Police bomb squads order remote vehicles from us singly or in pairs, each fitted out for its own crew. We need a tracked bomb disposal robot with an arm, driven by radio.

1. Volume: about 30 a year, built to order.
2. It passes an 800 mm clear doorway. The chassis is at most 1.4 m long over its towing points.
3. Mass with batteries: 150 kg.
4. It lifts 5 kg from the ground 1.1 m ahead of the chassis, and holds it with the arm stretched out level. It can swing that load round on a 15° side slope.
5. It grasps objects up to 180 mm wide without dropping 5 kg.
6. It drives at 4.5 km/h on the level and climbs a 20° van ramp.
7. It works four hours per charge at a mean draw of 450 W, on 48 V to suit our chargers. Batteries are changed on site with one hand tool.
8. It works outdoors from -20 to 69 °C, sealed to IP65.
9. A stop control on the robot, or one second without radio, halts tracks and arm. A raised load stays up without power, and the cameras stay live.
10. The operator sees the route ahead and behind, the grasp, and along the disruptor.
11. Interfaces: MIL-STD-1913 rail for the disruptor, ISO 9409-1-50-4-M6 for tools, type N 50 ohm for the antenna, and 20 mm shackle pins for lifting and towing.
12. We have a general metalworking shop with machining, fabrication and assembly. Regular suppliers do castings, forgings, extrusions, plastics, rubber, printing, springs, gears, heat treatment, coatings and electronics.

---

## What the brief asks of the arm and tracks

The worst arm case is level and fully stretched. The load then hangs 680 + 600 + 390 = 1,670 mm from the shoulder: 5 × 9.81 × 1.67 = 82 N m. The arm's own 18 kg or so brings this to about 232 N m.

On the ramp, 175 kg needs 175 × 9.81 × sin 20° = 587 N. Rolling resistance, taken as a tenth of the load, adds 161 N.

Stretched sideways on level ground, arm and load tip with about 19 kg m about the track's outer edge. The other 152 kg resists with 152 × 0.35 = 53 kg m. Downhill on a 15° side slope it is about 22 against 152 × (0.35 × cos 15° − 0.37 × sin 15°) = 37 kg m, with that mass taken as high as the deck.

## Where everything goes

Two 130 mm tracks flank a 420 mm hull, 700 mm wide in all. The turret stands forward for reach, the batteries sit behind it as counterweight, and the camera mast stands at the rear.

| Choice | Taken | Alternative | Why it loses |
|---|---|---|---|
| Arm links | Side by side, 113 and 103 mm apart | All in one plane | 75 mm tubes meet before the arm is folded |
| Shoulder | Rotary reducer | Linear actuator | Its lever passes through zero within the 200° swing |
| Batteries | Own hatch behind the turret | Under the turret | Turret and arm, about 44 kg, come off for each change |
| Road wheels | Fixed axles | Sprung arms | The arm's base would lean as the load swings |
| Track tension | Screw with recoil spring | Screw alone | A stone in the track has no give |

Fixed wheels give a hard ride. Side-by-side links put some twist into the arm.

## Tracks that shed stones

Thirteen sprocket pockets take lugs 45.19 mm apart, a working radius of 93.5 mm. Each pocket runs down to a 22 mm hole in both rims, so the lugs push grit out.

Peak torque of 100 N m pulls 1,070 N in one run. The idler's spring is caged at 2,140 N. In hard reversing both runs pull on the idler, with up to about 1,970 N since the lower one is inclined. That leaves some 170 N for the track's own tension; if it is set tighter, the idler gives a little. A stone pushes it back 7 mm.

If one road wheel carries all 175 kg, the 31 mm root of its axle, 47 mm from the wheel's middle, sees 1,717 × 0.047 = 81 N m, or 28 N/mm².

## Torque, axis by axis

| Axis | Needed | Available |
|---|---|---|
| Each track | 748 × 0.0935 / 2 = 35 N m | 42 rated |
| Turret, 15° slope | 70 N m | 90 rated |
| Shoulder | 232 N m | 294 rated |
| Elbow | 99 N m | 108 rated |
| Wrist pitch | 19 for the load, about 8 for the hand | 49 rated |
| Wrist roll, 5 kg held 0.2 m off axis | 10 N m | 12 rated |
| Camera tilt, under 1 kg at 50 mm | 0.5 N m | 1.5 rated |

The shoulder motor gives 2.4 × 48/32 × 160 = 576 N m before losses, so the reducer sets the limit. Its 3 N m brake sits on the reducer's input and holds 3 × 160 = 480 N m, even if the belt breaks. Elbow and wrist have spring brakes in the same place, which hold 1.5 × 160 = 240 and 0.8 × 160 = 128 N m.

The 75 × 3 mm upper tube has a section modulus of 11,750 mm³, so 232 N m gives 20 N/mm². The slewing bearing sees 2 × 265 / 0.124 = 4.3 kN from the overturning moment, against 50.9 kN static.

## A grip that must hold without power

An M10 screw moves a crosshead, and couplers swing two cranks. Follower links keep the jaws parallel. The jaws are weakest when shut: 1,700 N on the crosshead × 23 / (2 × 98.5) = 199 N per jaw before friction. With a friction coefficient of 0.3 on the rubber pads, that holds 119 N, against 49 N for 5 kg.

Without power the screw alone holds only if its friction coefficient exceeds 1.5 × cos 30° / (π × 9.03) = 0.046, which a PTFE coating may not reach. The screw is therefore bare steel with plain lithium grease: on the bronze crosshead that gives 0.10 to 0.16, at least twice what is needed. At 0.16 the 1,700 N ask 1,700 × 0.00451 × (0.053 + 0.16 / cos 30°) = 1.8 N m of the motor's 2.

## Materials and processes at 30 a year

Most pieces are cut, bent or machined, because 30 sets don't repay casting dies. Tracks and tyres have to be moulded.

| Pieces | Material | Process | What it asks of the shape |
|---|---|---|---|
| Hull, decks, covers | Aluminium 5052-H32 | Laser, bend; hull TIG welded | Flat blanks, simple bends |
| Wheels, rails, slew housing, turret base | Aluminium 6061-T6 | Turn, mill | Bearing seats in one chucking |
| Arm and mast tubes | Aluminium 6061-T6 | Saw, drill | Bonded on spigots or in sockets |
| Joint housings, hubs, jaws, idler slide | Aluminium 7075-T6 | Mill | Few set-ups, seats in line |
| Axles, spring guides | Stainless steel 303 | Turn | Round forms |
| Gears, sprocket shafts | Alloy steel 42CrMo4 | Turn; hob the gears; harden slew teeth and seal lands | Room for the hob to run out |
| Slide guides, crosshead | Phosphor bronze | Mill | Plain sliding faces |
| Return rollers, hub caps | Acetal | Turn | Round forms |
| Tracks, tyres | Rubber CR | Compression mould | Parting at the middle |
| Camera bar | PA12 | Powder printing | Thin walls, open underside |

Motors, reducers, bearings, seals, batteries, cameras, radio and computer are bought.

## Power, heat and stopping

Two 1,000 Wh packs give 2,000 / 450 = 4.4 hours. The closed hull runs up to 15 K above the air, about 84 °C on the hottest day in the shade. Packs, track drivers, computer and radio are therefore bought for 85 °C. The electronics tray lies in thermal paste on floor bars that lead heat to the belly.

Two relays in series feed the drives. The stop button, or half a second of lost link, opens both and the brakes close. Computer, radio and cameras have their own supply.

## Wires through the joints

One bus carries 48 V, CAN and video from joint to joint through the hollow axes. A tube lines each axis from the turret to the wrist's pitch, and a grommet in each driver board keeps the twist off the plug. The gripper turns endlessly, fed through a slip ring. The mast cable leaves its tube and loops outside below the camera head.

## Building and servicing it

1. Weld and coat the hull, then fit guards and panel fittings.
2. Lower the track motors in and bolt the sprocket cartridges to them through the hull's sides. Screw rails, tensioners and rollers from outside into blind threaded bosses, which keep the hull tight. Fit the wheels, and work the tracks on with the idlers drawn back.
3. Fit electronics, mast and battery trays.
4. Build the turret on its deck and screw that down.
5. Build the arm outward from the shoulder, threading the bus, then add the gripper and covers.
6. Lower the packs in and close the hatch.

## Verdict on each need

| Need | Verdict |
|---|---|
| 30 a year | Met: only the rubber needs moulds |
| 800 mm door, 1.4 m length | Met: 700 mm wide, 1,285 mm over the eyes |
| 150 kg | Missed: it comes to about 170 kg. The packs' 18 kg are needed for the four hours, so losing 20 kg means a dearer hull and running gear: would you take 170 kg, and what the cooling adds? |
| 5 kg, 1.1 m ahead | Met: 1.20 m at the jaws, shoulder 558 mm up |
| 5 kg stretched level | Met on calculated masses with the disruptor's rail empty: the elbow is closest, 99 of 108 N m, so forearm and hand must be weighed before release. Anything over (108 − 99) / (9.81 × 0.43) = 2.1 kg on the rail overloads it and asks for a larger elbow reducer: what does your disruptor weigh? |
| Swing on a 15° slope | Torque met, 70 of 90 N m; tipping to be tested |
| 180 mm grasp, 5 kg | Opening met, 200 mm; hold on wet or greasy objects to be tested |
| 4.5 km/h | Met: 150 rpm gives 5.3 km/h |
| 20° ramp | Torque met, 35 of 42 N m; track grip to be tested, and the tread changed if it gives under tan 20° = 0.36 |
| Four hours, 450 W, 48 V | Met at rated capacity, 4.4 h; at -20 °C to be tested. Four hours take 1,800 / 2,000 = 90% of it, so if cold or aged packs give less, they must be larger |
| Battery change with one tool | Met: one hex key; the packs' own screws turn by hand |
| -20 to 69 °C | Missed in the sun at the hot end, with nothing in hand for it; the rest is to be tested, with only 1 K in hand in the shade. A vented sunshade and cooling fins under the belly must keep the inside within 85 − 69 = 16 K of the air; their size is to be worked out, and they add mass |
| IP65 | To be tested: it rests partly on sealant |
| Stop, link loss, held load | Stop and link loss not shown until the relays are checked. Cameras stay live on their own 12 V. Held load met by the brakes for the arm, and by the self-locking screw for a load in the jaws; stopping distance, and the gripper's hold without power, to be tested |
| Views | Met: front, rear, gripper, aiming and mast cameras |
| Rail, tool flange, antenna | Met: 160 mm rail, four M6 on a 50 mm circle, type N socket; disruptor recoil to be worked out for the rail's clamps, and to be tested |
| 20 mm shackles | Size met: the pin fits the 26 mm eye, and a shackle needs about 20 mm round the eye's centre, which is 48 mm from the hull at the rear and 44 mm from the nose plate at the front. When the idler is set fully forward, the treads stay √(85² + 69²) − 80 = 29 mm off the front eye's centre. Eyes set 30 mm further in would leave only 18, 16 and 8 mm. Strength met in the plate's plane, against the 65 N/mm² at which 5052 can yield beside a weld: all 170 kg on one eye gives 1,668 / 180 = 9 N/mm² at the hole and, lifted about 50 mm from the hull, bends the eye's 6 × 56 mm root to 1,668 × 50 × 6 / (6 × 56²) = 27 N/mm². Sideways it isn't shown: leaning slings or a slanting tow make the plate yield at 65 × 56 × 6² / (6 × 50) = 437 N, so the eyes need doublers, sized for the slings' angle |

I accept two weak spots. The wheels have no suspension. The battery hatch has twelve screws, which makes a change slow. Still open are the power board's relays: that they break the drives' current at 48 V must be checked against their data sheet before boards are ordered.

Open points, not yet in the model that follows:

- Release waits for the cooling, the relays, the eyes and the weighing of forearm and hand.
- The weight and the elbow reducer's size wait for your answers.

design.py (build123d, millimetres) builds the pieces and their assembly, and ends with product, the parts list, where each made piece names the folder of its shop programs. Its other words: bodies: what moves as one, the first standing still; joins: how the copies of a body hold; joints: a tree, each at 0 in the pose drawn; stops: copies that meet at the end of a range; loops: pins that close a linkage; couples: gears, screws, belts and cables; springs: their two ends; order: each copy with the way it comes from, and how far; show: about six seconds of the product at work; yearly: how many are made in a year; spec: the ratings, loads, sizes and flows of such a product; drives: what moves each axis; tools: tool points with their payload; harnesses: wires and cables with their ends, holds and runs, cut to length. Part 1 of 5:

FILE: design.py
"""Tracked bomb disposal robot: welded hull on two rubber tracks, five-axis arm with gripper, camera mast. The nose points to -x."""
import math
from collections import defaultdict
from contextlib import contextmanager
from types import SimpleNamespace as Sizes

from build123d import *


# Threads
PITCH = {3: 0.5, 4: 0.7, 5: 0.8, 6: 1, 8: 1.25, 10: 1.5}
CLEAR = {3: 3.4, 4: 4.5, 5: 5.5, 6: 6.6, 8: 9}
COUNTERBORE = {3: 6.5, 4: 8.5, 5: 10.5, 6: 11, 8: 15}

# Bearing seats: shafts k6, housings N7
K6, N7 = 0.01, -0.02

# Cut edges that a hand meets are broken by this much with a chamfer mill, or the piece is tumbled; the break is not drawn
EDGE_BREAK = 0.3

# Hull
HULL_HALF, HULL_TOP, HULL_FLOOR, HULL_REAR, DECK_FRONT = 210, 363, 100, 595, -330
SIDE_T, SHELL_T, TOP_T, SHELL_R = 6, 4, 8, 6
INNER_HALF = HULL_HALF - SIDE_T
HULL_LINE = [(DECK_FRONT, HULL_TOP), (-495, 322), (-540, 262), (-540, 195), (-390, HULL_FLOOR), (435, HULL_FLOOR), (HULL_REAR, 135), (HULL_REAR, HULL_TOP)]
HULL_SEAM = tuple((a + b) / 2 for a, b in zip(*HULL_LINE[3:5]))
NOSE_LINE = [*HULL_LINE[:4], HULL_SEAM]
BELLY_LINE = [HULL_SEAM, *HULL_LINE[4:7], (HULL_REAR, HULL_TOP - TOP_T)]
NOSE_PLATE_T, NOSE_PLATE_R, NOSE_SCREWS = 3, SHELL_R + SHELL_T, [(0, y) for y in (-180, -60, 60, 180)]
POD_Y, POD_SCREWS, POD_NECK = (-130, 0, 130), [(0, -22), (0, 22)], 18
DECK_T, GASKET_T, GASKET_GAP, DECK_HALF, OPENING_HALF, DECK_SCREW_Y = 5, 3, 2, 208, 182, 194
DECK_Z = HULL_TOP + GASKET_GAP + DECK_T
DECK = Sizes(x=(DECK_FRONT, 84), opening=(-305, 62), screws=(-317, 73), rows=4)
HATCH = Sizes(x=(86, 462), opening=(107, 440), screws=(97, 451), rows=3)
BULKHEAD_X = (-327, 83)
TRAY_BARS, PACK_BARS, BAR_W, BAR_H, BAR_HOLE_Y = (-235, -55, 35), (184, 412), 25, 15, 108
BAR_TOP = HULL_FLOOR + SHELL_T + BAR_H
GUARD_T, HANDLES, HANDLE_SPAN, HANDLE_CLEAR = 2, [(-345, 320), (24, 330), (470, 338)], 102, 32
EYES, EYE_D, EYE_HOLE = [(-586, 272), (HULL_REAR + 48, 328)], 56, 26
HOOD_LINE, HOOD_T, HOOD_R, HOOD_L = [(-158, -34), (-158, 34), (158, 34), (158, -34)], 3, 6, 40
WELD_BOSS_D, WELD_BOSS_L = 20, 23
PANEL_Z, SWITCH_Y, STOP_Y, SOCKET_Y, VENT_Y = 310, -125, -62, (62, 115), 182  # rear panel
SWITCH_SQUARE, SOCKET_SQUARE, AERIAL_SQUARE = 40, 24, 18.2
TYPE_PLATE, TYPE_PLATE_Z = (72, 80, 1), 195
ANTENNA_AT, ANTENNA_TOP = (570, -178), 860

# Running gear; w runs outward from the hull's side
TRACK_Y, TRACK_W, BELT_T, TREAD_H, TREADS = 285, 130, 11, 9, 78
LUG_W, LUG_H, LUGS, POCKETS = 22, 16, 55, 13  # lugs and pockets both stand 45.19 apart at the ply, about which the track bends
PLY_W, PLY_T, PLY_COVER, PLY_PINS = 120, 1, 3, 13  # aramid, buried in the rubber
TRACK_MID, PLY_MID = TRACK_Y - HULL_HALF, PLY_COVER + PLY_T / 2
WHEEL_D, IDLER_D, SPROCKET_D, ROLLER_D, WHEEL_PITCH = 140, 120, 180, 70, 155
WHEEL_W, TYRE_W, TYRE_T, ROLLER_W = 96, 33, 8, 80
WHEEL_Z = TREAD_H + BELT_T + WHEEL_D / 2
WHEEL_X = [k * WHEEL_PITCH for k in range(-2, 3)]
IDLER_AT, SPROCKET_AT, ROLLER_X = (-477, 203), (488, 200), (-135, 172)
RAIL_T, RAIL_SCREWS = 20, [(x, 127) for x in (-305, -232, -62, 62, 232, 305)]
AXLE_D, AXLE_PILOT, CAP_SEAT, CAP_BEAD, CAP_BEAD_Z, CAP_SLOT = 20, 6, 36, 0.35, 8, (6, 1.5)
AXLE_FLANGE, AXLE_FLANGE_T, AXLE_PCD, WHEEL_HOLE = 54, 8, 42, 22
SLIDE_W, SLIDE_END, TAIL_TOP, SHOE_T, JACK_W, JACK_L, JACK_NUT_H = 40, 292, 14, 2, 38, 180, 8.4
GUIDE_X, BLOCK_X, GUIDE, GUIDE_SCREWS = 82, 261, (24, 84, 26), [(0, -31), (0, 31)]
TAKE_UP, RECOIL = 24, 7  # the idler is set up to 24 forward, which takes up 43 of track, or 20 back; a stone pushes it 7 back, which gives 13
SLIDE_LUG = [GUIDE_X + GUIDE[0] / 2 + TAKE_UP + x for x in (0, 16)]
RECOIL_SPRING = Sizes(wire=8, outer=45, coils=5, free=87, fitted=74)  # caged at 2140 N, which the drive's peak pull doesn't reach; 3300 N at the stop
SPRING_X, SPRING_SEAT_T, STEM_D = BLOCK_X - GUIDE[0] / 2 - RECOIL_SPRING.fitted, 4, 16
GEARBOX_PILOT, GEARBOX_PCD, SHAFT_D, KEY_W = 80, 100, 25, (-24, TRACK_MID)
KEY_DEPTH, STAR_KEYWAY = 4, (8.06, SHAFT_D / 2 + 3.3)  # keys to DIN 6885
CONES, TAPER_W, CONE_SHIM, SPROCKET_SEAL, CARTRIDGE_L = (8, 44), 15, 1, (30, 52, 7), 54  # two 32005 X back to back
SEAL_LAND = (SPROCKET_SEAL[0], CONES[1], TRACK_MID - 18)
STAR_W, STAR_HUB, RIM_W, RIM_WEB, RIM_PCD, POCKET_W, PORT_PCD = 24, 66, 34, 14, 88, 22, 136

# Inside the hull
TRAY_T = 4
TRAY_Z, TRAY_SCREWS = BAR_TOP + TRAY_T, [(x, y) for x in TRAY_BARS for y in (-BAR_HOLE_Y, BAR_HOLE_Y)]
PACK_X, PACK, SHEET_T, SHEET_R = sum(PACK_BARS) / 2, (210, 140, 224), 2, 2.5
PACK_SCREWS = [(x - PACK_X, 0) for x in PACK_BARS]
PACK_TRAY_LINE = [(-72.3, 25), (-72.3, 0), (72.3, 0), (72.3, 25)]
STRAP, POST_FLATS, POST_L = (252, 30, 4), 15, PACK[2] + GASKET_GAP
SPINE_X, SPINE_LINE, SPINE_SCREW_Y, SPINE_TIES, LANE_TOP, LANE_PITCH = 268, [(-1, 218), (-1, 0), (30, 0)], 18, (-135, -5, 125), 192, 24
POWER_BOARD, POWER_BOARD_AT = (170, 186), (-29, 0)
POWER_BOARD_HOLES = [(x, y) for x in (-80, 0, 80) for y in (-88, 88)] + [(-53, -30), (-53, 30), (12, 0), (80, 0)]
UNITS = {  # length, width, height, places on the tray
    "Track driver": (110, 66, 36, [(-42, -147), (-42, 147)]),
    "Computer": (110, 150, 46, [(-222, 0)]),
    "Radio": (110, 66, 32, [(-196, -147)]),
    "Converter": (110, 66, 40, [(-196, 147)]),
}

# Pedestal and turret; heights count from the deck, x from the turret's axis
TURRET_X, SLEW_X, SLEW_HALF, SLEW_H, SLEW_SEAT = -100, (-175, 150), 112, 92, 60
SLEW_SEAL, SLEW_COLLAR_D, SLEW_COLLAR_TOP = (130, 170, 12), 180, 96
SLEW_FEET = [(x, y) for x in (-164, 139) for y in (-101, 101)]
SLEW = Sizes(bore=80, od=165, width=22, pitch=124, inner_pcd=97, outer_pcd=148, screws=10, face=114)
SLEW_MODULE, SLEW_TEETH, SLEW_PINION_TEETH, SLEW_GEAR_Z, SLEW_PINION_Z, SLEW_ROOF = 2, 100, 26, (14, 30), (3, 21), 5
MOTOR_D, MOTOR_DROP, MOTOR_NOSE, MOTOR_REACH, MOTOR_SQUARE, MOTOR_PCD, MOTOR_PILOT = 56, 22, 26, 45, 49, 26, 16
SLEW_MOTOR_X, SLEW_MOTOR_Z = SLEW_X[1] - MOTOR_REACH, 56
SLEW_MOTOR_Y = -math.sqrt((SLEW_MODULE * (SLEW_TEETH + SLEW_PINION_TEETH) / 2) ** 2 - SLEW_MOTOR_X**2)
LEAD_HOLE, STOP_PINS, STOP_HOLE = (62, -92), [(144, -36), (144, 36)], 7.98
STOP_DOG = [(-math.hypot(*STOP_PINS[0]), 0)]
GUSSET_X, GUSSET_T, GUSSET_SLOPE, GUSSET_FEET, PANEL_SCREWS = (-163, 138), 12, [(74, 6), (8, 86)], (14, 44), (-14, 28)
GUSSET_HOLES, GUSSET_SCREW_Z, GUSSET_GRIP = (-34, 2, 38), 52, 12
BASE_Z, BASE_T, CHEEK_Y, CHEEK_T = 98, 12, (-94, 83), 6
BASE_TOP = BASE_Z + BASE_T
ROOF_LINE = [(-214, BASE_Z), (-242, 227), (-156, 285), (166, 170)]
ROOF_SCREWS = [(0, -35), (1, 0), (2, -135), (2, 0), (2, 135)]  # face of the roof, place along it
CHEEK_SCREWS, BACK_SCREW_Z = [(x, BASE_Z + BASE_T / 2) for x in (-197, -20, 130)], (118, 152)
SHOULDER_AT, SHOULDER_Y, BRACKET_T, BRACKET_FEET, BRACKET_FEET_Z, BRACKET_SINK = (-145, 188), 63, 28, (-50, 50, 74), -20, 7
SHOULDER_MOTOR_AT, MOTOR_PLATE_T, MOTOR_PLATE_FEET, SHIM_T = (30, 43, 161), 12, (-14, 14), 1
BELT_PITCH, BELT_W, BELT_Y, PULLEY_TEETH, GROOVE = 5, 9, 14, (32, 48), (2.2, 3.2)  # HTD 5M
MOTOR_PULLEY_Z, REDUCER_PULLEY_Z, PULLEY_FLANGE_T, BRAKE_POST_H, BRAKE_PLATE_T = (2, 12), (-3, 9), 1, 28, 4  # the flange runs 1 off the brake plate

# Arm; angles rise from level, each counted from the link before
UPPER_ARM, FOREARM, SHOULDER_ANGLE, ELBOW_ANGLE, WRIST_ANGLE = 680, 600, 58, -64, -27
TUBE_D, TUBE_WALL, SPIGOT_L, SPIGOT_BORE, SPIGOT_SCREWS, PAD_HALF = 75, 3, 45, 57, (12, 33), 38
SHOULDER_HUB, ELBOW_HUB = Sizes(d=116, bore=100, top=112, pad=60, pcd=108), Sizes(d=102, bore=86, top=104, pad=54, pcd=94)
SHOULDER_HUB.mid, ELBOW_HUB.mid = SHOULDER_HUB.top - PAD_HALF, ELBOW_HUB.top - PAD_HALF
BUNG_T, NECK_HOLE = 6, 22
ELBOW_RIM_CHAMFER = 1.5  # the head of the forearm's first screw swings round over it
LINER_D, LINER_L, READ_GAP = 19, 120, 2  # tube that lines each hollow axis and carries its code ring
DRIVER_D, DRIVER_PCD, DRIVER_HOLE, DRIVER_WAY, BOARD_T, SPACER_H, PILLAR_H = 84, 76, 13, 33, 1.6, 5, 30
CAP_D, CAP_BORE, BRAKE_L, WEB_T, WAYS, RIM_BACK, ROTOR_TAIL, ROTOR_FLATS = 95, 90, 18, 6, (0, 120, 240), -14, 9, 9
# Hollow strain wave units, 160:1, with the motors, brakes and seals built round them
SHOULDER = Sizes(size=40, od=170, flange=13, pcd=158, m=6, body=140, depth=38, out_z=29, in_z=-45, bore=40, shaft=50, out_d=110, out_pcd=86, out_n=12, out_m=6, out_tap=11,
                 in_d=60, in_pcd=50, in_m=4, floor=39, seat=39, seal=None, hub=SHOULDER_HUB, rotor_bore=66, cup_bore=58, brake=100, brake_pcd=88, way_r=47)
ELBOW = Sizes(size=25, od=115, flange=9, pcd=102, m=4, body=90, depth=27.5, out_z=21, in_z=-33.5, bore=29, shaft=35, out_d=76, out_pcd=57, out_n=12, out_m=4, out_tap=6,
              in_d=42, in_pcd=35.5, in_m=3, floor=32, seat=32, seal=(100, 120, 8), hub=ELBOW_HUB, rim=26, rim_d=126, barrel=100, pad=65,
              stator=85, stack=13, winding=5.5, gap_d=63, rotor_bore=51, cup_bore=43, brake=82, brake_pcd=72, way_r=35)
WRIST = Sizes(size=20, od=95, flange=8, pcd=84, m=3, body=74, depth=25.5, out_z=19, in_z=-31.5, bore=21, shaft=26, out_d=62, out_pcd=46, out_n=8, out_m=4, out_tap=6,
              in_d=34, in_pcd=27.5, in_m=3, floor=30, seat=36, seal=(80, 100, 7), rim=23, rim_d=106, barrel=95, pad=55,
              stator=70, stack=10, winding=5, gap_d=51, rotor_bore=40, cup_bore=34, brake=68, brake_pcd=58, way_r=29)
for joint in (SHOULDER, ELBOW, WRIST):
    joint.rear = joint.seat - LINER_L - READ_GAP + SPACER_H
UPPER_TUBE_L, FOREARM_TUBE_L = UPPER_ARM - SHOULDER_HUB.pad - ELBOW.pad, FOREARM - ELBOW_HUB.pad - WRIST.pad
CLAMP_W, CLAMP_TOP, CAMERA_X, CAMERA_SPAN, ACCESSORY_X, ACCESSORY_SPAN = 14, 50, 270, 96, 430, 104
ACCESSORY_TURN = 40  # the rail leans away from the hand, so that a barrel and its recoil lie beside the aiming camera
SHROUD_LINE, SHROUD_L = [(-45, -56), (-45, 34), (-29, CLAMP_TOP), (29, CLAMP_TOP), (45, 34), (45, -56)], 124

# Wrist; x along the hand from the pitch axis, y down, z along the pitch axis
HAND_X, HAND_Y, HAND_Z, HAND_WALL, HAND_FRONT = (-44, 130), (-60, 40), (25, 95), 6, 8
ROLL_Z, FLANGE_X, ROLL_PILOT, ROLL_BEARING_X = 60, 170, 58, (124, 151)
HAND_SCREWS = [(x, y) for x in (-8, 45, 108) for y in (HAND_Y[0] + 3, HAND_Y[1] - 3)]
ROLL_SCREWS = [(y, z) for y in (-48, 28) for z in (-25, 25)]
ROLL_TEETH, ROLL_PINION_TEETH, ROLL_GEAR_X, ROLL_GEAR_W = 52, 20, 111, 10  # module 1
ROLL_MOTOR_X, ROLL_MOTOR_Y, ROLL_PLATE_T, ROLL_PLATE_SCREWS = 94, -(ROLL_TEETH + ROLL_PINION_TEETH) / 2, 8, (-19, 19)
ROLL_SHAFT_D, ROLL_KEYWAY, ROLL_KEY_SEAT, ROLL_KEY_AT = 40, (4.05, 21.8), 17.5, 6.5  # DIN 6885
PINION_BUSH = (8, 10, HAND_FRONT)
SLIP_RING_X, STAY_LINE, STAY_SCREWS = 44, [(0, 40), (0, 0), (24, 0)], [(16, -7), (16, 7)]
BAR_LINE_X, BAR_SECTION, BAR_POSTS, BAR_WAY_X, BREAKER_X = (-88, 135), (50, 32), (-5, 65), 14, 90
BREAKER_L, BREAKER_TIP = 58, 12

# Gripper; x forward from the tool flange, y across the jaws
TOOL_D, TOOL_PCD, TOOL_PILOT = 63, 50, 31.5  # ISO 9409-1-50-4-M6
GRIPPER_SCREWS = (75, 105, 255, 285)  # four more on that circle, above and below the palm plates, where a key reaches them
CRANK_AT, FOLLOWER_AT, LINK_L, CRANK_ARM, CRANK_SET, COUPLER_L, CROSSHEAD_Y = (68, 52), (100, 29), 100, 30, -113, 22, 24
LINK_SHUT, LINK_OPEN, LINK_ANGLE = -10, 56, 4
SPINDLE_X, SPINDLE_L, STOP_NUT_FLATS, STOP_NUT_H, STOP_NUT_PIN = -4, 83, 16, 8, 2.5
SPINDLE_PILOT, SPINDLE_WAY = 14, 11  # seat of the gripper motor's pilot, and the way for its lead screw
LINK_T, HUB_T, PALM_GAP, PALM_T, JAW_T, PAD_T, COUPLER_T = 12, 24, 24.4, 5, 36, 4, 4
PALM_X, PALM_SCREWS, PIN_D, PIN_HOLE, BUSH_HOLE, SPINDLE_PCD = (10, 22), [(16, y) for y in (-50, -28, 28, 50)], 6, 5.98, 7.98, 21
JAW_PIN = (FOLLOWER_AT[0] - CRANK_AT[0], FOLLOWER_AT[1] - CRANK_AT[1])
JAW_FACE, JAW_PAD_X = PAD_T - CRANK_AT[1] - LINK_L * math.sin(math.radians(LINK_SHUT)), (42, 94)
VEE_X, VEE_W, VEE_DEPTH, PAD_L = 61, 34, 6, 15

# Mast
MAST_AT, MAST_D, MAST_WALL, MAST_SQUARE, FOOT_T, FOOT_H = (515, 110), 50, 3, 60, 8, 95
MAST_END, COLLAR_Z, COLLAR_D, COLLAR_PCD, MAST_EXIT_Z, LOOP_ANGLE = 700, (660, 765), 66, 52, 632, -45
PAN_BOX, PAN_LID_T, PAN_LID_SCREWS, PAN_INLET, PAN_CLOCK = (96, 110, 47), 4, (82, 96), (30, -36), 128
SERVO = Sizes(d=54, length=22, pcd=45, out_d=34, out_l=8, out_pcd=26, gland=9, lead_z=9)
YOKE_GAP, YOKE_T, YOKE_HALF, YOKE_BASE, YOKE_FLOOR, TILT_H = 97, 7, 45, 14, 5, 80
HEAD, HEAD_WALL, HEAD_SCREWS, ZOOM_SCREWS, ZOOM_Z = (104, 66, 62), 4, (94, 56), (-18, 18), 37

# ---------------------------------------------------------------- features that many pieces share

UP = (Align.CENTER, Align.CENTER, Align.MIN)
MIDDLE = [(0, 0)]
FLIP = Rot(180, 0, 0)


def polar(r, angle, centre=(0, 0)):
    return centre[0] + r * math.cos(math.radians(angle)), centre[1] + r * math.sin(math.radians(angle))


def ring_of(pcd, count, start=0):
    return [polar(pcd / 2, start + 360 * k / count) for k in range(count)]


def corners(length, width, centre=(0, 0)):
    return [(centre[0] + i * length / 2, centre[1] + j * width / 2) for i in (-1, 1) for j in (-1, 1)]


def outline(points):
    """A sketch through (x, y) or (x, y, corner radius)."""
    with BuildSketch() as sketch:
        Polygon(*[p[:2] for p in points], align=None)
        for x, y, radius in (p for p in points if len(p) > 2):
            fillet(sketch.vertices().sort_by_distance((x, y, 0))[0], radius)
    return sketch.sketch


def slab(sketch, z0, z1, plane=Plane.XY, mode=Mode.ADD):
    extrude(plane.offset(z0) * sketch, amount=z1 - z0, dir=plane.z_dir, mode=mode)


def block(x, y, z, r=0, plane=Plane.XY, mode=Mode.ADD):
    """A box between pairs of limits, its corners round the plane's normal rounded to r."""
    slab(outline([(x[i], y[j], r) if r else (x[i], y[j]) for i, j in ((0, 0), (1, 0), (1, 1), (0, 1))]), *z, plane, mode)


def pocket(x, y, z, r=0, plane=Plane.XY):
    block(x, y, z, r, plane, Mode.SUBTRACT)


def about(size, centre=0):
    return centre - size / 2, centre + size / 2


def boss(d, z0, z1, at=MIDDLE, plane=Plane.XY, mode=Mode.ADD):
    with Locations(*[plane.location * Pos(x, y, min(z0, z1)) for x, y in at]):
        Cylinder(d / 2, abs(z1 - z0), align=UP, mode=mode)


def bore(d, z0, z1, at=MIDDLE, plane=Plane.XY):
    boss(d, z0, z1, at, plane, Mode.SUBTRACT)


def tapped(m, z0, z1, at=MIDDLE, plane=Plane.XY):
    """Blind threads from z0 to z1, drilled three pitches deeper."""
    bore(m, z0, z1, at, plane)
    bore(round(m - PITCH[m] + 0.01, 1), z1, z1 + math.copysign(3 * PITCH[m], z1 - z0), at, plane)


def lead_in(part, d, centre, size=0.5):
    """Chamfers the round edge of that diameter about that point."""
    chamfer([e for e in part.edges().filter_by(GeomType.CIRCLE) if abs(2 * e.radius - d) < 0.01 and (e.arc_center - Vector(centre)).length < 0.01], size)


def turned(points, plane=Plane.XY):
    """Revolves a half section of (diameter, z) or (diameter, z, chamfer) about the plane's normal."""
    with BuildSketch(mode=Mode.PRIVATE) as half:
        Polygon(*[(p[0] / 2, p[1]) for p in points], align=None)
        for d, z, size in (p for p in points if len(p) > 2):
            chamfer(half.vertices().sort_by_distance((d / 2, z, 0))[0], size)
    revolve(plane.location * Plane.XZ.location * half.sketch, Axis(plane.origin, plane.z_dir))


def slot(a, b, width):
    with BuildSketch(mode=Mode.PRIVATE) as sketch:
        SlotCenterPoint(((a[0] + b[0]) / 2, (a[1] + b[1]) / 2), b, width)
    return sketch.sketch


def beside(line, gap):
    """The polyline that runs gap to the left of line."""
    ways = [(Vector(b) - Vector(a)).normalized() for a, b in zip(line, line[1:])]
    lefts = [Vector(-w.Y, w.X) for w in ways]
    return [tuple(Vector(p) + (a + b) * (gap / (1 + a.dot(b))))[:2] for p, a, b in zip(line, [lefts[0], *lefts], [*lefts, lefts[-1]])]


def folded(line, t, r, width):
    """Sheet of thickness t on the left of a line in XZ, bent to the inside radius r."""
    left = [(b[0] - a[0]) * (c[1] - b[1]) > (b[1] - a[1]) * (c[0] - b[0]) for a, b, c in zip(line, line[1:], line[2:])]
    other = beside(line, t)
    near = [line[0], *[(*p, r + t * turn) for p, turn in zip(line[1:], left)], line[-1]]
    far = [other[0], *[(*p, r + t * (not turn)) for p, turn in zip(other[1:], left)], other[-1]]
    slab(outline(near + far[::-1]), *about(width), Plane.XZ)


def facet(a, b):
    """The plane on the middle of a line in XZ: x along the line, z to its right."""
    return Plane(((a[0] + b[0]) / 2, 0, (a[1] + b[1]) / 2), x_dir=(b[0] - a[0], 0, b[1] - a[1]), z_dir=(b[1] - a[1], 0, a[0] - b[0]))


def gear_outline(module, teeth, backlash):
    """Involute teeth of 20 degrees, the first on +x."""
    pitch, pressure = module * teeth / 2, math.radians(20)
    base, root, tip = pitch * math.cos(pressure), pitch - 1.25 * module, pitch + module
    involute = lambda r: math.tan(math.acos(base / r)) - math.acos(base / r)
    half = lambda r: math.degrees((math.pi * module / 2 - backlash) / (2 * pitch) + involute(pitch) - involute(max(r, base)))
    start, step = max(base, root), 360 / teeth
    radii = [start + (tip - start) * f for f in (0, 0.1, 0.3, 0.6, 1)]
    with BuildSketch(mode=Mode.PRIVATE) as sketch:
        with BuildLine():
            for middle in (k * step for k in range(teeth)):
                for s in (-1, 1):
                    Spline(*[polar(r, middle + s * half(r)) for r in radii])
                    if root < base:
                        Line(polar(root, middle + s * half(root)), polar(base, middle + s * half(base)))
                CenterArc((0, 0), tip, middle - half(tip), 2 * half(tip))
                CenterArc((0, 0), root, middle + half(root), step - 2 * half(root))
        make_face()
    return sketch.sketch


NOSE_TOP, NOSE_SLOPE, NOSE_FRONT = (facet(*HULL_LINE[k:k + 2]) for k in range(3))
NOSE_PLATE_LINE = beside([*HULL_LINE[1:4], (-480, 157)], -NOSE_PLATE_T)
REAR_PANEL = Plane((HULL_REAR, 0, PANEL_Z), x_dir=(0, 1, 0), z_dir=(1, 0, 0))
ROOF_FACES = [facet(b, a) for a, b in zip(ROOF_LINE, ROOF_LINE[1:])]
CHEEK_MID = (CHEEK_Y[0] - CHEEK_T / 2, CHEEK_Y[1] + CHEEK_T / 2)
SLEW_BACKLASH, ROLL_BACKLASH = 0.08, 0.05


def lid_screws(lid):
    x0, x1 = lid.screws
    return [(x0 + (x1 - x0) * k / (lid.rows - 1), s * DECK_SCREW_Y) for k in range(lid.rows) for s in (-1, 1)] + [(x, y) for x in lid.screws for y in (-125, 0, 125)]


def unit_screws(name, centre=(0, 0)):
    return corners(UNITS[name][0] + 12, UNITS[name][1] - 16, centre)


def handle_screws():
    return [(x, z) for middle, z in HANDLES for x in about(HANDLE_SPAN, middle)]


def normals(wheels):
    """Round wheels (centre, radius) in anticlockwise order: the angle of the outward normal of the run that leaves each."""
    return [math.degrees(math.atan2(b[1] - a[1], b[0] - a[0]) - math.acos((ra - rb) / math.dist(a, b))) for (a, ra), (b, rb) in zip(wheels, wheels[1:] + wheels[:1])]


def wrapped(wheels, gap):
    """The face inside a band that lies gap off the wheels."""
    angles = normals(wheels)
    with BuildSketch(mode=Mode.PRIVATE) as sketch:
        with BuildLine():
            for k, (centre, r) in enumerate(wheels):
                onward, r_onward = wheels[(k + 1) % len(wheels)]
                CenterArc(centre, r + gap, angles[k - 1], (angles[k] - angles[k - 1]) % 360)
                Line(polar(r + gap, angles[k], centre), polar(r_onward + gap, angles[k], onward))
        make_face()
    return sketch.sketch


TRACK_WHEELS = [(SPROCKET_AT, SPROCKET_D / 2), (IDLER_AT, IDLER_D / 2), ((WHEEL_X[0], WHEEL_Z), WHEEL_D / 2), ((WHEEL_X[-1], WHEEL_Z), WHEEL_D / 2)]
TOP_RUN = math.radians(normals(TRACK_WHEELS)[0])
ROLLERS = [(x, IDLER_AT[1] + ((IDLER_D - ROLLER_D) / 2 - (x - IDLER_AT[0]) * math.cos(TOP_RUN)) / math.sin(TOP_RUN)) for x in ROLLER_X]
WELD_BOSSES = RAIL_SCREWS + ROLLERS + [(IDLER_AT[0] + x, IDLER_AT[1] + z) for x in (GUIDE_X, BLOCK_X) for _, z in GUIDE_SCREWS]
AXLE_SCREWS, RIM_SCREWS, RIM_DOWEL = ring_of(AXLE_PCD, 6), ring_of(RIM_PCD, 6, 30), (RIM_PCD / 2, 0)


def round_track(count, gap):
    """Places gap off the track's inner face, evenly spaced along its ply, with x outward; the first lies behind the sprocket."""
    path = wrapped(TRACK_WHEELS, PLY_MID).face().outer_wire()
    first = path.param_at_point(polar(SPROCKET_D / 2 + PLY_MID, 0, SPROCKET_AT))
    sense = math.copysign(1, path.tangent_at(first).Y)
    spots = [(first + k / count) % 1 for k in range(count)]
    return [Pos(path.position_at(u)) * Rot(0, 0, math.degrees(math.atan2(-sense * path.tangent_at(u).X, sense * path.tangent_at(u).Y))) * Pos(gap - PLY_MID, 0) for u in spots]


def pulley_d(teeth):
    return round(teeth * BELT_PITCH / math.pi - 1.14, 2)


def crank_pin(angle):
    return polar(CRANK_ARM, angle + CRANK_SET, CRANK_AT)


def crosshead_x(angle):
    x, y = crank_pin(angle)
    return x - math.sqrt(COUPLER_L**2 - (y - CROSSHEAD_Y) ** 2)


STOP_NUT_X = crosshead_x(LINK_OPEN) + 7 + STOP_NUT_H / 2




def make_hull_side():
    with BuildPart() as side:
        slab(outline([HULL_LINE[0], *[(*p, SHELL_R + SHELL_T) for p in HULL_LINE[1:7]], HULL_LINE[7]]), 0, SIDE_T)
        for x, z in EYES:  # for lifting and towing; they stand out past the cameras and the rear panel's fittings
            slab(slot((x - math.copysign(1.5 * EYE_D, x), z), (x, z), EYE_D), 0, SIDE_T)
        bore(EYE_HOLE, 0, SIDE_T, EYES)
        bore(GEARBOX_PILOT + 1, 0, SIDE_T, [SPROCKET_AT])
        gearbox = [(SPROCKET_AT[0] + x, SPROCKET_AT[1] + z) for x, z in ring_of(GEARBOX_PCD, 4, 45)]
        bore(CLEAR[8], 0, SIDE_T, WELD_BOSSES + gearbox)
        bore(CLEAR[5], 0, SIDE_T, handle_screws())
    return side.part


def make_weld_boss():  # its thread is blind, so the running gear is screwed on from outside and the hull stays tight
    with BuildPart() as nut:
        boss(WELD_BOSS_D, 0, WELD_BOSS_L)
        tapped(8, 0, 15)
    return nut.part


def make_panel_hood():  # keeps walls and rain off switch, stop button, camera and sockets
    with BuildPart() as hood:
        folded(HOOD_LINE, HOOD_T, HOOD_R, HOOD_L)
    return hood.part


def make_nose_sheet():
    with BuildPart() as nose:
        folded(NOSE_LINE, SHELL_T, SHELL_R, 2 * INNER_HALF)
        for plane, places in ((NOSE_TOP, POD_Y), (NOSE_FRONT, [0])):
            bore(POD_NECK + 1, -SHELL_T, 0, [(0, y) for y in places], plane)
            bore(4, -SHELL_T, 0, [(0, y + v) for y in places for _, v in POD_SCREWS], plane)
        bore(4, -SHELL_T, 0, NOSE_SCREWS, NOSE_SLOPE)
    return nose.part


def make_belly():
    with BuildPart() as belly:
        folded(BELLY_LINE, SHELL_T, SHELL_R, 2 * INNER_HALF)
        for d, places in ((POD_NECK + 1, [0]), (41, [SWITCH_Y]), (22.5, [STOP_Y, *SOCKET_Y]), (12.5, [VENT_Y])):  # rear panel
            bore(d, -SHELL_T, 0, [(y, 0) for y in places], REAR_PANEL)
        bore(4, -SHELL_T, 0, [(v, 0) for _, v in POD_SCREWS] + corners(SWITCH_SQUARE, SWITCH_SQUARE, (SWITCH_Y, 0)), REAR_PANEL)
        bore(3, -SHELL_T, 0, [p for y in SOCKET_Y for p in corners(SOCKET_SQUARE, SOCKET_SQUARE, (y, 0))], REAR_PANEL)
    return belly.part


def make_top_plate():
    with BuildPart() as plate:
        block((DECK_FRONT + 1, HULL_REAR), about(2 * INNER_HALF), (0, TOP_T))
        for lid in (DECK, HATCH):
            pocket(lid.opening, about(2 * OPENING_HALF), (0, TOP_T), 5)
            bore(5, 0, TOP_T, lid_screws(lid))
        bore(30, 0, TOP_T, [MAST_AT])
        bore(6, 0, TOP_T, corners(MAST_SQUARE, MAST_SQUARE, MAST_AT))
        bore(14, 0, TOP_T, [ANTENNA_AT])
        bore(3, 0, TOP_T, corners(AERIAL_SQUARE, AERIAL_SQUARE, ANTENNA_AT))  # type N flange socket
    return plate.part


def make_bulkhead():
    y, high, clip = INNER_HALF, HULL_TOP - TOP_T - HULL_FLOOR - SHELL_T, 10
    with BuildPart() as wall:
        slab(outline([(clip - y, 0), (y - clip, 0), (y, clip), (y, high - clip), (y - clip, high), (clip - y, high), (-y, high - clip), (-y, clip)]), 0, SHELL_T)
        pocket(about(2 * y - 70), (40, high - 22), (0, SHELL_T), 30)
    return wall.part


def make_floor_bar():
    with BuildPart() as bar:
        block(about(BAR_W), about(340), (0, BAR_H))
        bore(6, 0, BAR_H, [(0, y) for y in (-BAR_HOLE_Y, SPINE_SCREW_Y, BAR_HOLE_Y)])
    return bar.part


def lid_plate(lid, t):
    block(lid.x, about(2 * DECK_HALF), (0, t), 10)
    bore(CLEAR[5], 0, t, lid_screws(lid))


def make_turret_deck():
    turret = Plane((TURRET_X, 0, 0))
    with BuildPart() as deck:
        lid_plate(DECK, DECK_T)
        bore(42, 0, DECK_T, MIDDLE, turret)
        bore(26, 0, DECK_T, [LEAD_HOLE], turret)
        bore(3, 0, DECK_T, ring_of(DRIVER_PCD, 3, 60), turret)
        bore(CLEAR[8], 0, DECK_T, SLEW_FEET, turret)
        bore(CLEAR[5], 0, DECK_T, [(x, s * (SLEW_HALF + y)) for x in GUSSET_X for y in GUSSET_FEET for s in (-1, 1)], turret)
    return deck.part


def make_battery_hatch():
    with BuildPart() as hatch:
        lid_plate(HATCH, DECK_T)
    return hatch.part


def gasket(lid):
    with BuildPart() as frame:
        lid_plate(lid, GASKET_T)
        pocket(lid.opening, about(2 * OPENING_HALF), (0, GASKET_T), 5)
        bore(9, 0, GASKET_T, lid_screws(lid))  # steel rings in these stop the squeeze at a third
    return frame.part


def make_deck_gasket():
    return gasket(DECK)


def make_hatch_gasket():
    return gasket(HATCH)


def make_nose_plate():
    with BuildPart() as plate:
        folded(NOSE_PLATE_LINE, NOSE_PLATE_T, NOSE_PLATE_R, 2 * INNER_HALF - 8)
        bore(4.8, 0, NOSE_PLATE_T, NOSE_SCREWS, NOSE_SLOPE)
        bore(POD_NECK + 2, 0, NOSE_PLATE_T, MIDDLE, NOSE_FRONT)
        bore(CLEAR[5], 0, NOSE_PLATE_T, POD_SCREWS, NOSE_FRONT)
    return plate.part


def make_type_plate():
    wide, high, thick = TYPE_PLATE
    with BuildPart() as plate:
        block(about(wide), about(high), (0, thick), 3)
    return plate.part


def make_track_guard():
    with BuildPart() as guard:
        slab(outline([(-488, 292, 4), (HULL_REAR - 5, 318, 4), (HULL_REAR - 5, 360, 4), (DECK_FRONT, 360, 20), (-488, 320, 4)]), 0, GUARD_T)
        bore(CLEAR[5], 0, GUARD_T, handle_screws())
    return guard.part


def make_electronics_tray():  # it lies in thermal paste on three floor bars, which take its heat to the belly
    with BuildPart() as tray:
        block((-298, 56), about(360), (0, TRAY_T), 12)
        bore(CLEAR[6], 0, TRAY_T, TRAY_SCREWS)
        bore(4, 0, TRAY_T, [p for name, unit in UNITS.items() for centre in unit[3] for p in unit_screws(name, centre)])
        bore(3, 0, TRAY_T, POWER_BOARD_HOLES, Plane((*POWER_BOARD_AT, 0)))
    return tray.part


def make_battery_tray():
    with BuildPart() as tray:
        folded(PACK_TRAY_LINE, SHEET_T, SHEET_R, STRAP[0])
        bore(CLEAR[6], 0, SHEET_T, [(0, x) for x, _ in PACK_SCREWS])
    return tray.part


def make_battery_pad():
    with BuildPart() as pad:
        block(about(PACK[0] - 20), about(PACK[1] - 20), (0, GASKET_T), 10)
        pocket(about(PACK[0] - 50), about(PACK[1] - 50), (0, GASKET_T), 10)
    return pad.part


def make_battery_post():
    with BuildPart() as post:
        hexagon(POST_FLATS, 0, POST_L)
        tapped(6, 0, 15)
        tapped(6, POST_L, POST_L - 15)
    return post.part


def make_battery_strap():
    long, wide, thick = STRAP
    with BuildPart() as strap:
        block(about(long), about(wide), (0, thick), 8)
        bore(7.5, 0, thick, PACK_SCREWS)
    return strap.part


def make_cable_spine():
    with BuildPart() as spine:
        folded(SPINE_LINE, SHEET_T, SHEET_R, 310)
        bore(CLEAR[6], 0, SHEET_T, [(SPINE_SCREW_Y, SPINE_X - x) for x in PACK_BARS])
        bore(14, -1, 1, [(-x, LANE_TOP - (k - 0.5) * LANE_PITCH) for x in SPINE_TIES for k in range(7)], Plane.YZ)  # ties go round the bridges between these
    return spine.part


def make_power_board():
    with BuildPart() as board:
        block(about(POWER_BOARD[0]), about(POWER_BOARD[1]), (0, BOARD_T))
        bore(3.2, 0, BOARD_T, POWER_BOARD_HOLES)
    return board.part


# ---------------------------------------------------------------- running gear


def make_track_ply():
    with BuildPart() as ply:
        slab(wrapped(TRACK_WHEELS, PLY_COVER + PLY_T), *about(PLY_W))
        slab(wrapped(TRACK_WHEELS, PLY_COVER), *about(PLY_W), mode=Mode.SUBTRACT)
    return ply.part


def track_form():
    with BuildPart() as track:
        with BuildSketch() as band:
            add(wrapped(TRACK_WHEELS, BELT_T))
            with Locations(*round_track(TREADS, BELT_T)):
                Polygon((-3, -10), (TREAD_H + 1, -6), (TREAD_H + 1, 6), (-3, 10), align=None)
            add(wrapped(TRACK_WHEELS, BELT_T + TREAD_H), mode=Mode.INTERSECT)
            add(wrapped(TRACK_WHEELS, 0), mode=Mode.SUBTRACT)
        extrude(amount=TRACK_W / 2, both=True)
        with BuildSketch():  # lugs that guide it between the tyres and take the drive
            with Locations(*round_track(LUGS, 0)):
                Polygon((-LUG_H, -3), (3, -10), (3, 10), (-LUG_H, 3), align=None)
        extrude(amount=LUG_W / 2, both=True)
        for s in (-1, 1):  # pins of the mould centre the ply by its edges
            bore(3, s * PLY_W / 2, s * TRACK_W / 2, [tuple(at.position)[:2] for at in round_track(PLY_PINS, PLY_MID)])
    return track.part


def make_track():
    with BuildPart() as track:
        add(track_form())
        add(make_track_ply(), mode=Mode.SUBTRACT)
    return track.part


def wheel(d):
    """Twin rims on one hub; two 6004 bearings and a DIN 472 circlip go in from the hull's side."""
    seat, groove, end = d - 2 * TYRE_T, d - 2 * LUG_H - 8, WHEEL_W / 2
    rim, fit, bead = end - TYRE_W, 42 + N7, end - 6 - CAP_BEAD_Z + CAP_BEAD
    with BuildPart() as hub:
        turned([(seat - 12, -end), (seat, -end, 1), (seat, -rim), (groove, -rim), (groove, rim), (seat, rim), (seat, end, 1), (seat - 12, end), (seat - 24, end - 6),
                (CAP_SEAT, end - 6, 0.5), (CAP_SEAT, bead), (CAP_SEAT + 1, bead), (CAP_SEAT + 1, bead - 3), (CAP_SEAT, bead - 3), (CAP_SEAT, 12),
                (fit, 12), (fit, -12), (44.5, -12), (44.5, -13.85), (fit, -13.85), (fit, -20, 1), (seat - 12, -20)])
    return hub.part


def make_road_wheel():
    with BuildPart() as hub:
        add(wheel(WHEEL_D))
        bore(WHEEL_HOLE, -20, WHEEL_W / 2 - 12, ring_of(72, 8))  # lightened from the hull's side
    return hub.part


def make_idler_wheel():
    return wheel(IDLER_D)


def tyre(d):
    with BuildPart() as band:
        turned([(d - 2 * TYRE_T + 0.1, 0), (d, 0, 2), (d, TYRE_W, 2), (d - 2 * TYRE_T + 0.1, TYRE_W)])
    return band.part


def make_road_tyre():
    return tyre(WHEEL_D)


def make_idler_tyre():
    return tyre(IDLER_D)


def make_stub_axle():  # its flange is screwed on from outside, within the wheel's hollow, and stays shut up to 550 N m: 10 kN on the wheel
    root, flange, seat, end = RAIL_T - AXLE_PILOT, RAIL_T + AXLE_FLANGE_T, TRACK_MID - 12, TRACK_MID + 11.5
    with BuildPart() as axle:
        turned([(0, root), (AXLE_D - 0.03, root, 0.5), (AXLE_D - 0.03, RAIL_T), (AXLE_FLANGE, RAIL_T), (AXLE_FLANGE, flange, 0.5), (31, flange), (26, flange + 20), (26, seat),
                (AXLE_D + K6, seat), (AXLE_D + K6, end, 1), (0, end)])
        bore(CLEAR[6], RAIL_T, flange, AXLE_SCREWS)
        tapped(8, end, end - 17)
    return axle.part


def end_washer(d):
    with BuildPart() as washer:
        turned([(CLEAR[8], 0), (d, 0), (d, 5, 1), (CLEAR[8], 5)])
    return washer.part


def make_axle_retainer():
    return end_washer(26)


def make_sprocket_retainer():
    return end_washer(44)


def make_hub_cap():  # four fingers snap into a groove of the wheel; the bead's back slopes, and a blade goes into the slots to prise it off
    bead, tip, (wide, deep) = CAP_SEAT + 2 * CAP_BEAD, -CAP_BEAD_Z - 3, CAP_SLOT
    with BuildPart() as cap:
        turned([(CAP_SEAT - 2.5, tip), (CAP_SEAT - 0.8, tip), (bead, -CAP_BEAD_Z - 0.5), (bead, -CAP_BEAD_Z), (CAP_SEAT, CAP_BEAD - CAP_BEAD_Z), (CAP_SEAT, 0),
                (44, 0), (44, 5, 2), (0, 5), (0, deep), (CAP_SEAT - 2.5, deep)])
        pocket(about(50), about(wide), (tip, deep))
        pocket(about(wide), about(50), (tip, deep))
    return cap.part


def axle_seats(part, places):
    bore(AXLE_D, 0, RAIL_T, places)
    for x, y in places:
        bore(6, 0, RAIL_T, [(x + u, y + v) for u, v in AXLE_SCREWS])
        lead_in(part, AXLE_D, (x, y, RAIL_T))


def make_carrier_rail():  # a heel above each screw takes the wheels' overhang into the hull
    end, low, high, heel, tip = 346, 114, 146, 157, WHEEL_Z - 28
    arms = [p for x in WHEEL_X for p in ((x - 42, low, 12), (x - 23, tip, 24), (x + 23, tip, 24), (x + 42, low, 12))]
    heels = [p for x, _ in RAIL_SCREWS[::-1] for p in ((x + 28, high, 10), (x + 16, heel, 8), (x - 16, heel, 8), (x - 28, high, 10))]
    with BuildPart() as rail:
        slab(outline([(-end, heel, 10), (-end, low - 14, 10), *arms[1:-1], (end, low - 14, 10), (end, heel, 10), *heels[2:-2]]), 0, RAIL_T)
        axle_seats(rail, [(x, WHEEL_Z) for x in WHEEL_X])
        bore(CLEAR[8], 0, RAIL_T, RAIL_SCREWS)
        bore(COUNTERBORE[8], RAIL_T - 8.5, RAIL_T, RAIL_SCREWS)
    return rail.part


def make_idler_slide():  # it runs greased on two shoes, which hold it off the hull so that grit falls through
    head, half = AXLE_FLANGE / 2 + 1, SLIDE_W / 2
    side = [(-head, head, head - 1), (22, head, 20), (36, half, 10), (SLIDE_END, half, 3)]
    with BuildPart() as slide:
        slab(outline([(x, -y, r) for x, y, r in side] + side[::-1]), SHOE_T, RAIL_T)
        pocket((SLIDE_LUG[1], SLIDE_END), about(SLIDE_W), (TAIL_TOP, RAIL_T))
        block(SLIDE_LUG, about(SLIDE_W), (RAIL_T, JACK_W + 11))
        bore(10, *SLIDE_LUG, [(0, JACK_W)], Plane.YZ)
        axle_seats(slide, MIDDLE)
    return slide.part


def make_slide_shoe():
    with BuildPart() as shoe:
        block(about(GUIDE[0]), about(GUIDE[1]), (0, SHOE_T), 3)
        bore(CLEAR[8], 0, SHOE_T, GUIDE_SCREWS)
    return shoe.part


def saddle(over):
    """A bridge across the idler slide, whose top lies at that height."""
    long, wide, top = GUIDE
    block(about(long), about(wide), (SHOE_T, top), 3)
    pocket(about(long), about(SLIDE_W + 0.2), (SHOE_T, over + 0.2))
    bore(CLEAR[8], SHOE_T, top, GUIDE_SCREWS)
    bore(COUNTERBORE[8], top - 8.5, top, GUIDE_SCREWS)


def make_slide_guide():
    with BuildPart() as guide:
        saddle(RAIL_T)
    return guide.part


def make_tension_block():
    with BuildPart() as part:
        saddle(TAIL_TOP)
        block(about(GUIDE[0]), about(RECOIL_SPRING.outer), (GUIDE[2], JACK_W + RECOIL_SPRING.outer / 2))
        bore(STEM_D, *about(GUIDE[0]), [(0, JACK_W)], Plane.YZ)
    return part.part


def make_spring_guide():  # clamped on the jack screw, it cages the spring against the tension block; its shoulder ends the recoil
    spring, stem = RECOIL_SPRING, STEM_D - 0.2
    spigot, core, shoulder, end = spring.outer - 2 * spring.wire - 1, STEM_D + 6, spring.fitted - RECOIL, spring.fitted + GUIDE[0]
    with BuildPart() as guide:
        turned([(11, -SPRING_SEAT_T), (spring.outer, -SPRING_SEAT_T, 0.5), (spring.outer, 0), (spigot, 0), (spigot, spring.wire), (core, spring.wire + 6),
                (core, shoulder), (stem, shoulder), (stem, end, 0.5), (11, end)])
    return guide.part


def make_recoil_spring():
    spring = RECOIL_SPRING
    return sleeve(spring.outer - 2 * spring.wire, spring.outer, spring.fitted)


def make_return_roller():
    end, rim, groove = ROLLER_W / 2, WHEEL_W / 2 - TYRE_W, ROLLER_D - 2 * LUG_H - 4
    with BuildPart() as roller:
        turned([(AXLE_D, -end, 0.5), (ROLLER_D, -end, 2), (ROLLER_D, -rim), (groove, -rim), (groove, rim), (ROLLER_D, rim), (ROLLER_D, end, 2), (AXLE_D, end, 0.5)])
    return roller.part


def make_roller_axle():
    seat, end = about(ROLLER_W + 1, TRACK_MID)
    with BuildPart() as axle:
        turned([(0, 0), (34, 0), (34, 6), (26, 14), (26, seat), (AXLE_D - 0.2, seat), (AXLE_D - 0.2, end, 1), (0, end)])
        tapped(8, 0, 17)
        tapped(8, end, end - 17)
        bore(6.5, *about(34), [(0, 28)], Plane.XZ)  # a tommy bar in here screws it onto its stud
    return axle.part


def make_shaft_cartridge():  # the two 32005 cups go in from its ends, with their backs against one shoulder; the cages stand out into the full bore
    fit, inner, outer, (_, seal, wide) = 47 + N7, CONES[0] + TAPER_W, CONES[1] - TAPER_W, SPROCKET_SEAL
    with BuildPart() as case:
        turned([(GEARBOX_PILOT, 0, 0.5), (118, 0), (118, 12, 1), (62, 12), (62, CARTRIDGE_L, 1), (seal, CARTRIDGE_L, 0.5), (seal, CARTRIDGE_L - wide), (fit, CARTRIDGE_L - wide, 0.5),
                (fit, outer), (41, outer), (41, inner), (fit, inner), (fit, 4, 1), (GEARBOX_PILOT, 4)])
        bore(CLEAR[8], 0, 12, ring_of(GEARBOX_PCD, 4, 45))
    return case.part


def make_sprocket_shaft():  # DIN 471 groove and two DIN 6885 keyways
    slip, clip, (land, shoulder, hub), end = SHAFT_D - 0.02, CONES[0] - CONE_SHIM, SEAL_LAND, TRACK_MID + 17.5
    with BuildPart() as shaft:
        turned([(0, -42), (slip, -42, 1), (slip, clip - 1.3), (23.9, clip - 1.3), (23.9, clip), (SHAFT_D + K6, clip), (SHAFT_D + K6, shoulder), (land, shoulder, 0.5),
                (land, hub, 0.5), (slip, hub), (slip, end, 1), (0, end)])
        tapped(8, end, end - 17)
        for w in KEY_W:
            slab(slot((0, w - 8.5), (0, w + 8.5), 8), SHAFT_D / 2 - KEY_DEPTH, SHAFT_D, Plane.YZ, Mode.SUBTRACT)
    return shaft.part


def make_sprocket_star():  # each pocket runs down to a hole in both rims, through which the lugs push grit out
    with BuildPart() as star:
        with BuildSketch() as teeth:
            Circle(SPROCKET_D / 2)
            for foot, mouth in zip(ring_of(PORT_PCD, POCKETS), ring_of(SPROCKET_D + 10, POCKETS)):
                add(slot(foot, mouth, POCKET_W), mode=Mode.SUBTRACT)
            fillet(teeth.vertices().filter_by(lambda v: math.hypot(v.X, v.Y) > SPROCKET_D / 2 - 1), 2)
        extrude(amount=STAR_W / 2, both=True)
        turned([(0, -18), (STAR_HUB - 0.05, -18, 0.5), (STAR_HUB - 0.05, 18, 0.5), (0, 18)])
        bore(SHAFT_D, -18, 18)
        pocket((0, STAR_KEYWAY[1]), about(STAR_KEYWAY[0]), (-18, 18))
        bore(6, *about(STAR_W), RIM_SCREWS)
        bore(PIN_HOLE, *about(STAR_W), [RIM_DOWEL])
    return star.part

def make_sprocket_rim():
    with BuildPart() as rim:
        turned([(STAR_HUB, 0, 0.5), (SPROCKET_D, 0, 1), (SPROCKET_D, RIM_W, 1), (SPROCKET_D - 12, RIM_W), (SPROCKET_D - 20, RIM_WEB), (STAR_HUB, RIM_WEB)])
        bore(CLEAR[6], 0, RIM_WEB, RIM_SCREWS)
        bore(PIN_D + 0.2, 0, RIM_WEB, [RIM_DOWEL])  # the dowel brings the holes in line with the pockets
        bore(POCKET_W, 0, RIM_WEB, ring_of(PORT_PCD, POCKETS))
    return rim.part


# ---------------------------------------------------------------- pedestal and turret


def make_slew_housing():
    motor = (SLEW_MOTOR_Y, SLEW_MOTOR_Z)
    with BuildPart() as housing:
        block(SLEW_X, about(2 * SLEW_HALF), (0, SLEW_H), 6)
        pocket((SLEW_X[0] + 6, SLEW_X[1] - 12), about(2 * SLEW_HALF - 12), (0, SLEW_H - SLEW_ROOF), 40)
        boss(SLEW.od + 9, SLEW_SEAT - 12, SLEW_H)
        boss(SLEW_SEAL[1] + 9, SLEW_COLLAR_TOP - SLEW_SEAL[2] - 6, SLEW_H)
        boss(SLEW_COLLAR_D, SLEW_H, SLEW_COLLAR_TOP)  # it lifts the seal above water that stands on the roof
        bore(SLEW.od + 0.04, SLEW_SEAT, SLEW_H)
        bore(SLEW_SEAL[1], SLEW_COLLAR_TOP - SLEW_SEAL[2], SLEW_COLLAR_TOP)
        lead_in(housing, SLEW.od + 0.04, (0, 0, SLEW_COLLAR_TOP - SLEW_SEAL[2]))
        lead_in(housing, SLEW_SEAL[1], (0, 0, SLEW_COLLAR_TOP), 1)
        bore(136, 0, SLEW_H)
        bore(5, SLEW_SEAT - 12, SLEW_SEAT, ring_of(SLEW.outer_pcd, SLEW.screws))
        tapped(8, 0, 17, SLEW_FEET)
        for s in (-1, 1):
            tapped(5, s * SLEW_HALF, s * (SLEW_HALF - 9.5), [(x, GUSSET_SCREW_Z) for x in GUSSET_X], Plane.XZ)
        bore(STOP_HOLE, SLEW_H - 12, SLEW_H, STOP_PINS)
        bore(MOTOR_D, SLEW_MOTOR_X, SLEW_X[1], [motor], Plane.YZ)
        bore(4, SLEW_MOTOR_X, SLEW_X[1], corners(MOTOR_SQUARE, MOTOR_SQUARE, motor)[2:], Plane.YZ)
        tapped(4, SLEW_X[1], SLEW_X[1] - 11, corners(MOTOR_SQUARE, MOTOR_SQUARE, motor)[:2], Plane.YZ)
    return housing.part


def make_slew_gear():
    (low, high), tip = SLEW_GEAR_Z, SLEW_MODULE * (SLEW_TEETH + 2)
    with BuildPart() as gear:
        turned([(178, low), (tip + 2, low), (tip + 2, high), (SLEW.face, high, 2), (SLEW.face, SLEW_SEAT), (SLEW.bore - 0.04, SLEW_SEAT), (SLEW.bore - 0.04, SLEW_SEAT + 4, 0.5),
                (68, SLEW_SEAT + 4), (68, SLEW_SEAT - 10), (107, SLEW_SEAT - 10), (107, high - 6), (178, high - 6, 2)])
        slab(gear_outline(SLEW_MODULE, SLEW_TEETH, SLEW_BACKLASH), 0, SLEW_H, mode=Mode.INTERSECT)
        bore(CLEAR[5], SLEW_SEAT - 10, SLEW_SEAT, ring_of(SLEW.inner_pcd, SLEW.screws))
    return gear.part


def make_slew_pinion():
    with BuildPart() as pinion:
        turned([(0, -3), (MOTOR_PILOT - 0.03, -3, 0.5), (MOTOR_PILOT - 0.03, 0), (38, 0), (38, 2), (40, 3), (0, 3)])
        slab(gear_outline(SLEW_MODULE, SLEW_PINION_TEETH, SLEW_BACKLASH), *SLEW_PINION_Z)
        bore(35, 10, SLEW_PINION_Z[1])
        lead_in(pinion, 35, (0, 0, 10), 0.8)
        bore(CLEAR[4], 0, 10, ring_of(MOTOR_PCD, 6))
    return pinion.part


GUSSET_FACE = Plane.XZ.location.inverse() * facet(*GUSSET_SLOPE).location


def make_gusset():
    (wide, _), (_, high) = GUSSET_SLOPE
    with BuildPart() as gusset:
        slab(outline([(0, 0), (wide, 0), *GUSSET_SLOPE, (0, high)]), *about(GUSSET_T))
        tapped(5, 0, -12, [(y, 0) for y in GUSSET_FEET], Plane.XZ)
        tapped(4, 0, -9, [(u, 0) for u in PANEL_SCREWS], Plane(GUSSET_FACE))
        bore(CLEAR[5], *about(GUSSET_T), [tuple((GUSSET_FACE * Pos(u, 0, -10)).position)[:2] for u in GUSSET_HOLES])
        bore(CLEAR[5], 0, wide, [(GUSSET_SCREW_Z, 0)], Plane.YZ)
        bore(9, GUSSET_GRIP, wide, [(GUSSET_SCREW_Z, 0)], Plane.YZ)
    return gusset.part


def make_side_panel():
    with BuildPart() as panel:
        slab(outline([(-192, -57, 6), (150, -57, 6), (150, 56, 6), (-177, 56, 6)]), *about(SHEET_T))
        bore(CLEAR[4], *about(SHEET_T), [(x, u) for x in GUSSET_X for u in PANEL_SCREWS])
    return panel.part


MOTOR_PLATE_X = SHOULDER_MOTOR_AT[0] + MOTOR_REACH - SHIM_T - MOTOR_PLATE_T / 2
BRACKET_SCREWS = [(SHOULDER_AT[0] + x, SHOULDER_Y + BRACKET_FEET_Z) for x in BRACKET_FEET]
MOTOR_PLATE_SCREWS = [(MOTOR_PLATE_X, SHOULDER_MOTOR_AT[1] + y) for y in MOTOR_PLATE_FEET]
BRAKE_POSTS = ring_of(SHOULDER.pcd, 3, 60)


def make_turret_base():
    ring = SLEW_SEAT + SLEW.width
    with BuildPart() as base:
        block((ROOF_LINE[0][0] + 1, ROOF_LINE[-1][0]), CHEEK_Y, (BASE_Z, BASE_TOP))
        turned([(70, ring - 4), (SLEW.bore - 0.04, ring - 4, 0.5), (SLEW.bore - 0.04, ring), (SLEW.face, ring), (SLEW.face, ring + 1),
                (SLEW_SEAL[0], ring + 1, 1), (SLEW_SEAL[0], BASE_Z), (70, BASE_Z)])  # pilot, and the land of the lip seal
        boss(30, BASE_TOP, BASE_TOP + 2)
        bore(LINER_D, 0, BASE_TOP + 2)
        inner = ring_of(SLEW.inner_pcd, SLEW.screws)
        bore(CLEAR[5], 0, BASE_TOP, inner + MOTOR_PLATE_SCREWS)
        bore(COUNTERBORE[5], ring + 10, BASE_TOP, inner)
        bore(COUNTERBORE[5], BASE_Z, BASE_Z + 4, MOTOR_PLATE_SCREWS)
        bore(CLEAR[8], BASE_Z, BASE_TOP, BRACKET_SCREWS)
        bore(COUNTERBORE[8], BASE_Z, BASE_Z + BRACKET_SINK, BRACKET_SCREWS)
        bore(STOP_HOLE, BASE_Z, BASE_TOP, STOP_DOG)
        pocket(about(76, SHOULDER_AT[0]), (SHOULDER_Y - BRACKET_T - 5, CHEEK_Y[1] + 20), (SHOULDER_AT[1] - SHOULDER.od / 2 - 0.5, BASE_TOP), 10)  # the shoulder reducer dips in here
        tapped(5, -CHEEK_Y[0], -CHEEK_Y[0] - 11, CHEEK_SCREWS, Plane.XZ)
        tapped(5, -CHEEK_Y[1], -CHEEK_Y[1] + 11, CHEEK_SCREWS, Plane.XZ)
    return base.part


def make_shoulder_bracket():  # y points down
    foot, r = SHOULDER_AT[1] - BASE_TOP, SHOULDER.od / 2
    with BuildPart() as bracket:
        boss(2 * r, -BRACKET_T, 0)
        slab(outline([(r, 0), (r, foot), (-66, foot), polar(r, 170)]), -BRACKET_T, 0)
        bore(SHOULDER.body + 0.04, -BRACKET_T, 0)
        lead_in(bracket, SHOULDER.body + 0.04, (0, 0, 0))
        tapped(SHOULDER.m, 0, -14, ring_of(SHOULDER.pcd, 12, 15))
        tapped(5, -BRACKET_T, 9 - BRACKET_T, BRAKE_POSTS)
        tapped(8, -foot, 17 - foot, [(x, BRACKET_FEET_Z) for x in BRACKET_FEET], Plane.XZ)
    return bracket.part


def make_motor_plate():
    foot = SHOULDER_MOTOR_AT[2] - BASE_TOP
    with BuildPart() as plate:
        slab(outline([(-33, -foot), (33, -foot), (33, 33, 5), (-33, 33, 5)]), *about(MOTOR_PLATE_T))
        bore(MOTOR_D, *about(MOTOR_PLATE_T))
        bore(4, *about(MOTOR_PLATE_T), corners(MOTOR_SQUARE, MOTOR_SQUARE))
        tapped(5, foot, foot - 13, [(y, 0) for y in MOTOR_PLATE_FEET], Plane.XZ)
    return plate.part


def make_belt_shim():  # a pair goes in from the sides under the motor's flange; its thickness is chosen to tension the belt
    with BuildPart() as shim:
        block((20, 35), about(60), (0, SHIM_T), 1)
        bore(MOTOR_D + 1, 0, SHIM_T)
        for y in about(MOTOR_SQUARE):
            slab(slot((10, y), (MOTOR_SQUARE / 2, y), CLEAR[4]), 0, SHIM_T, mode=Mode.SUBTRACT)
    return shim.part
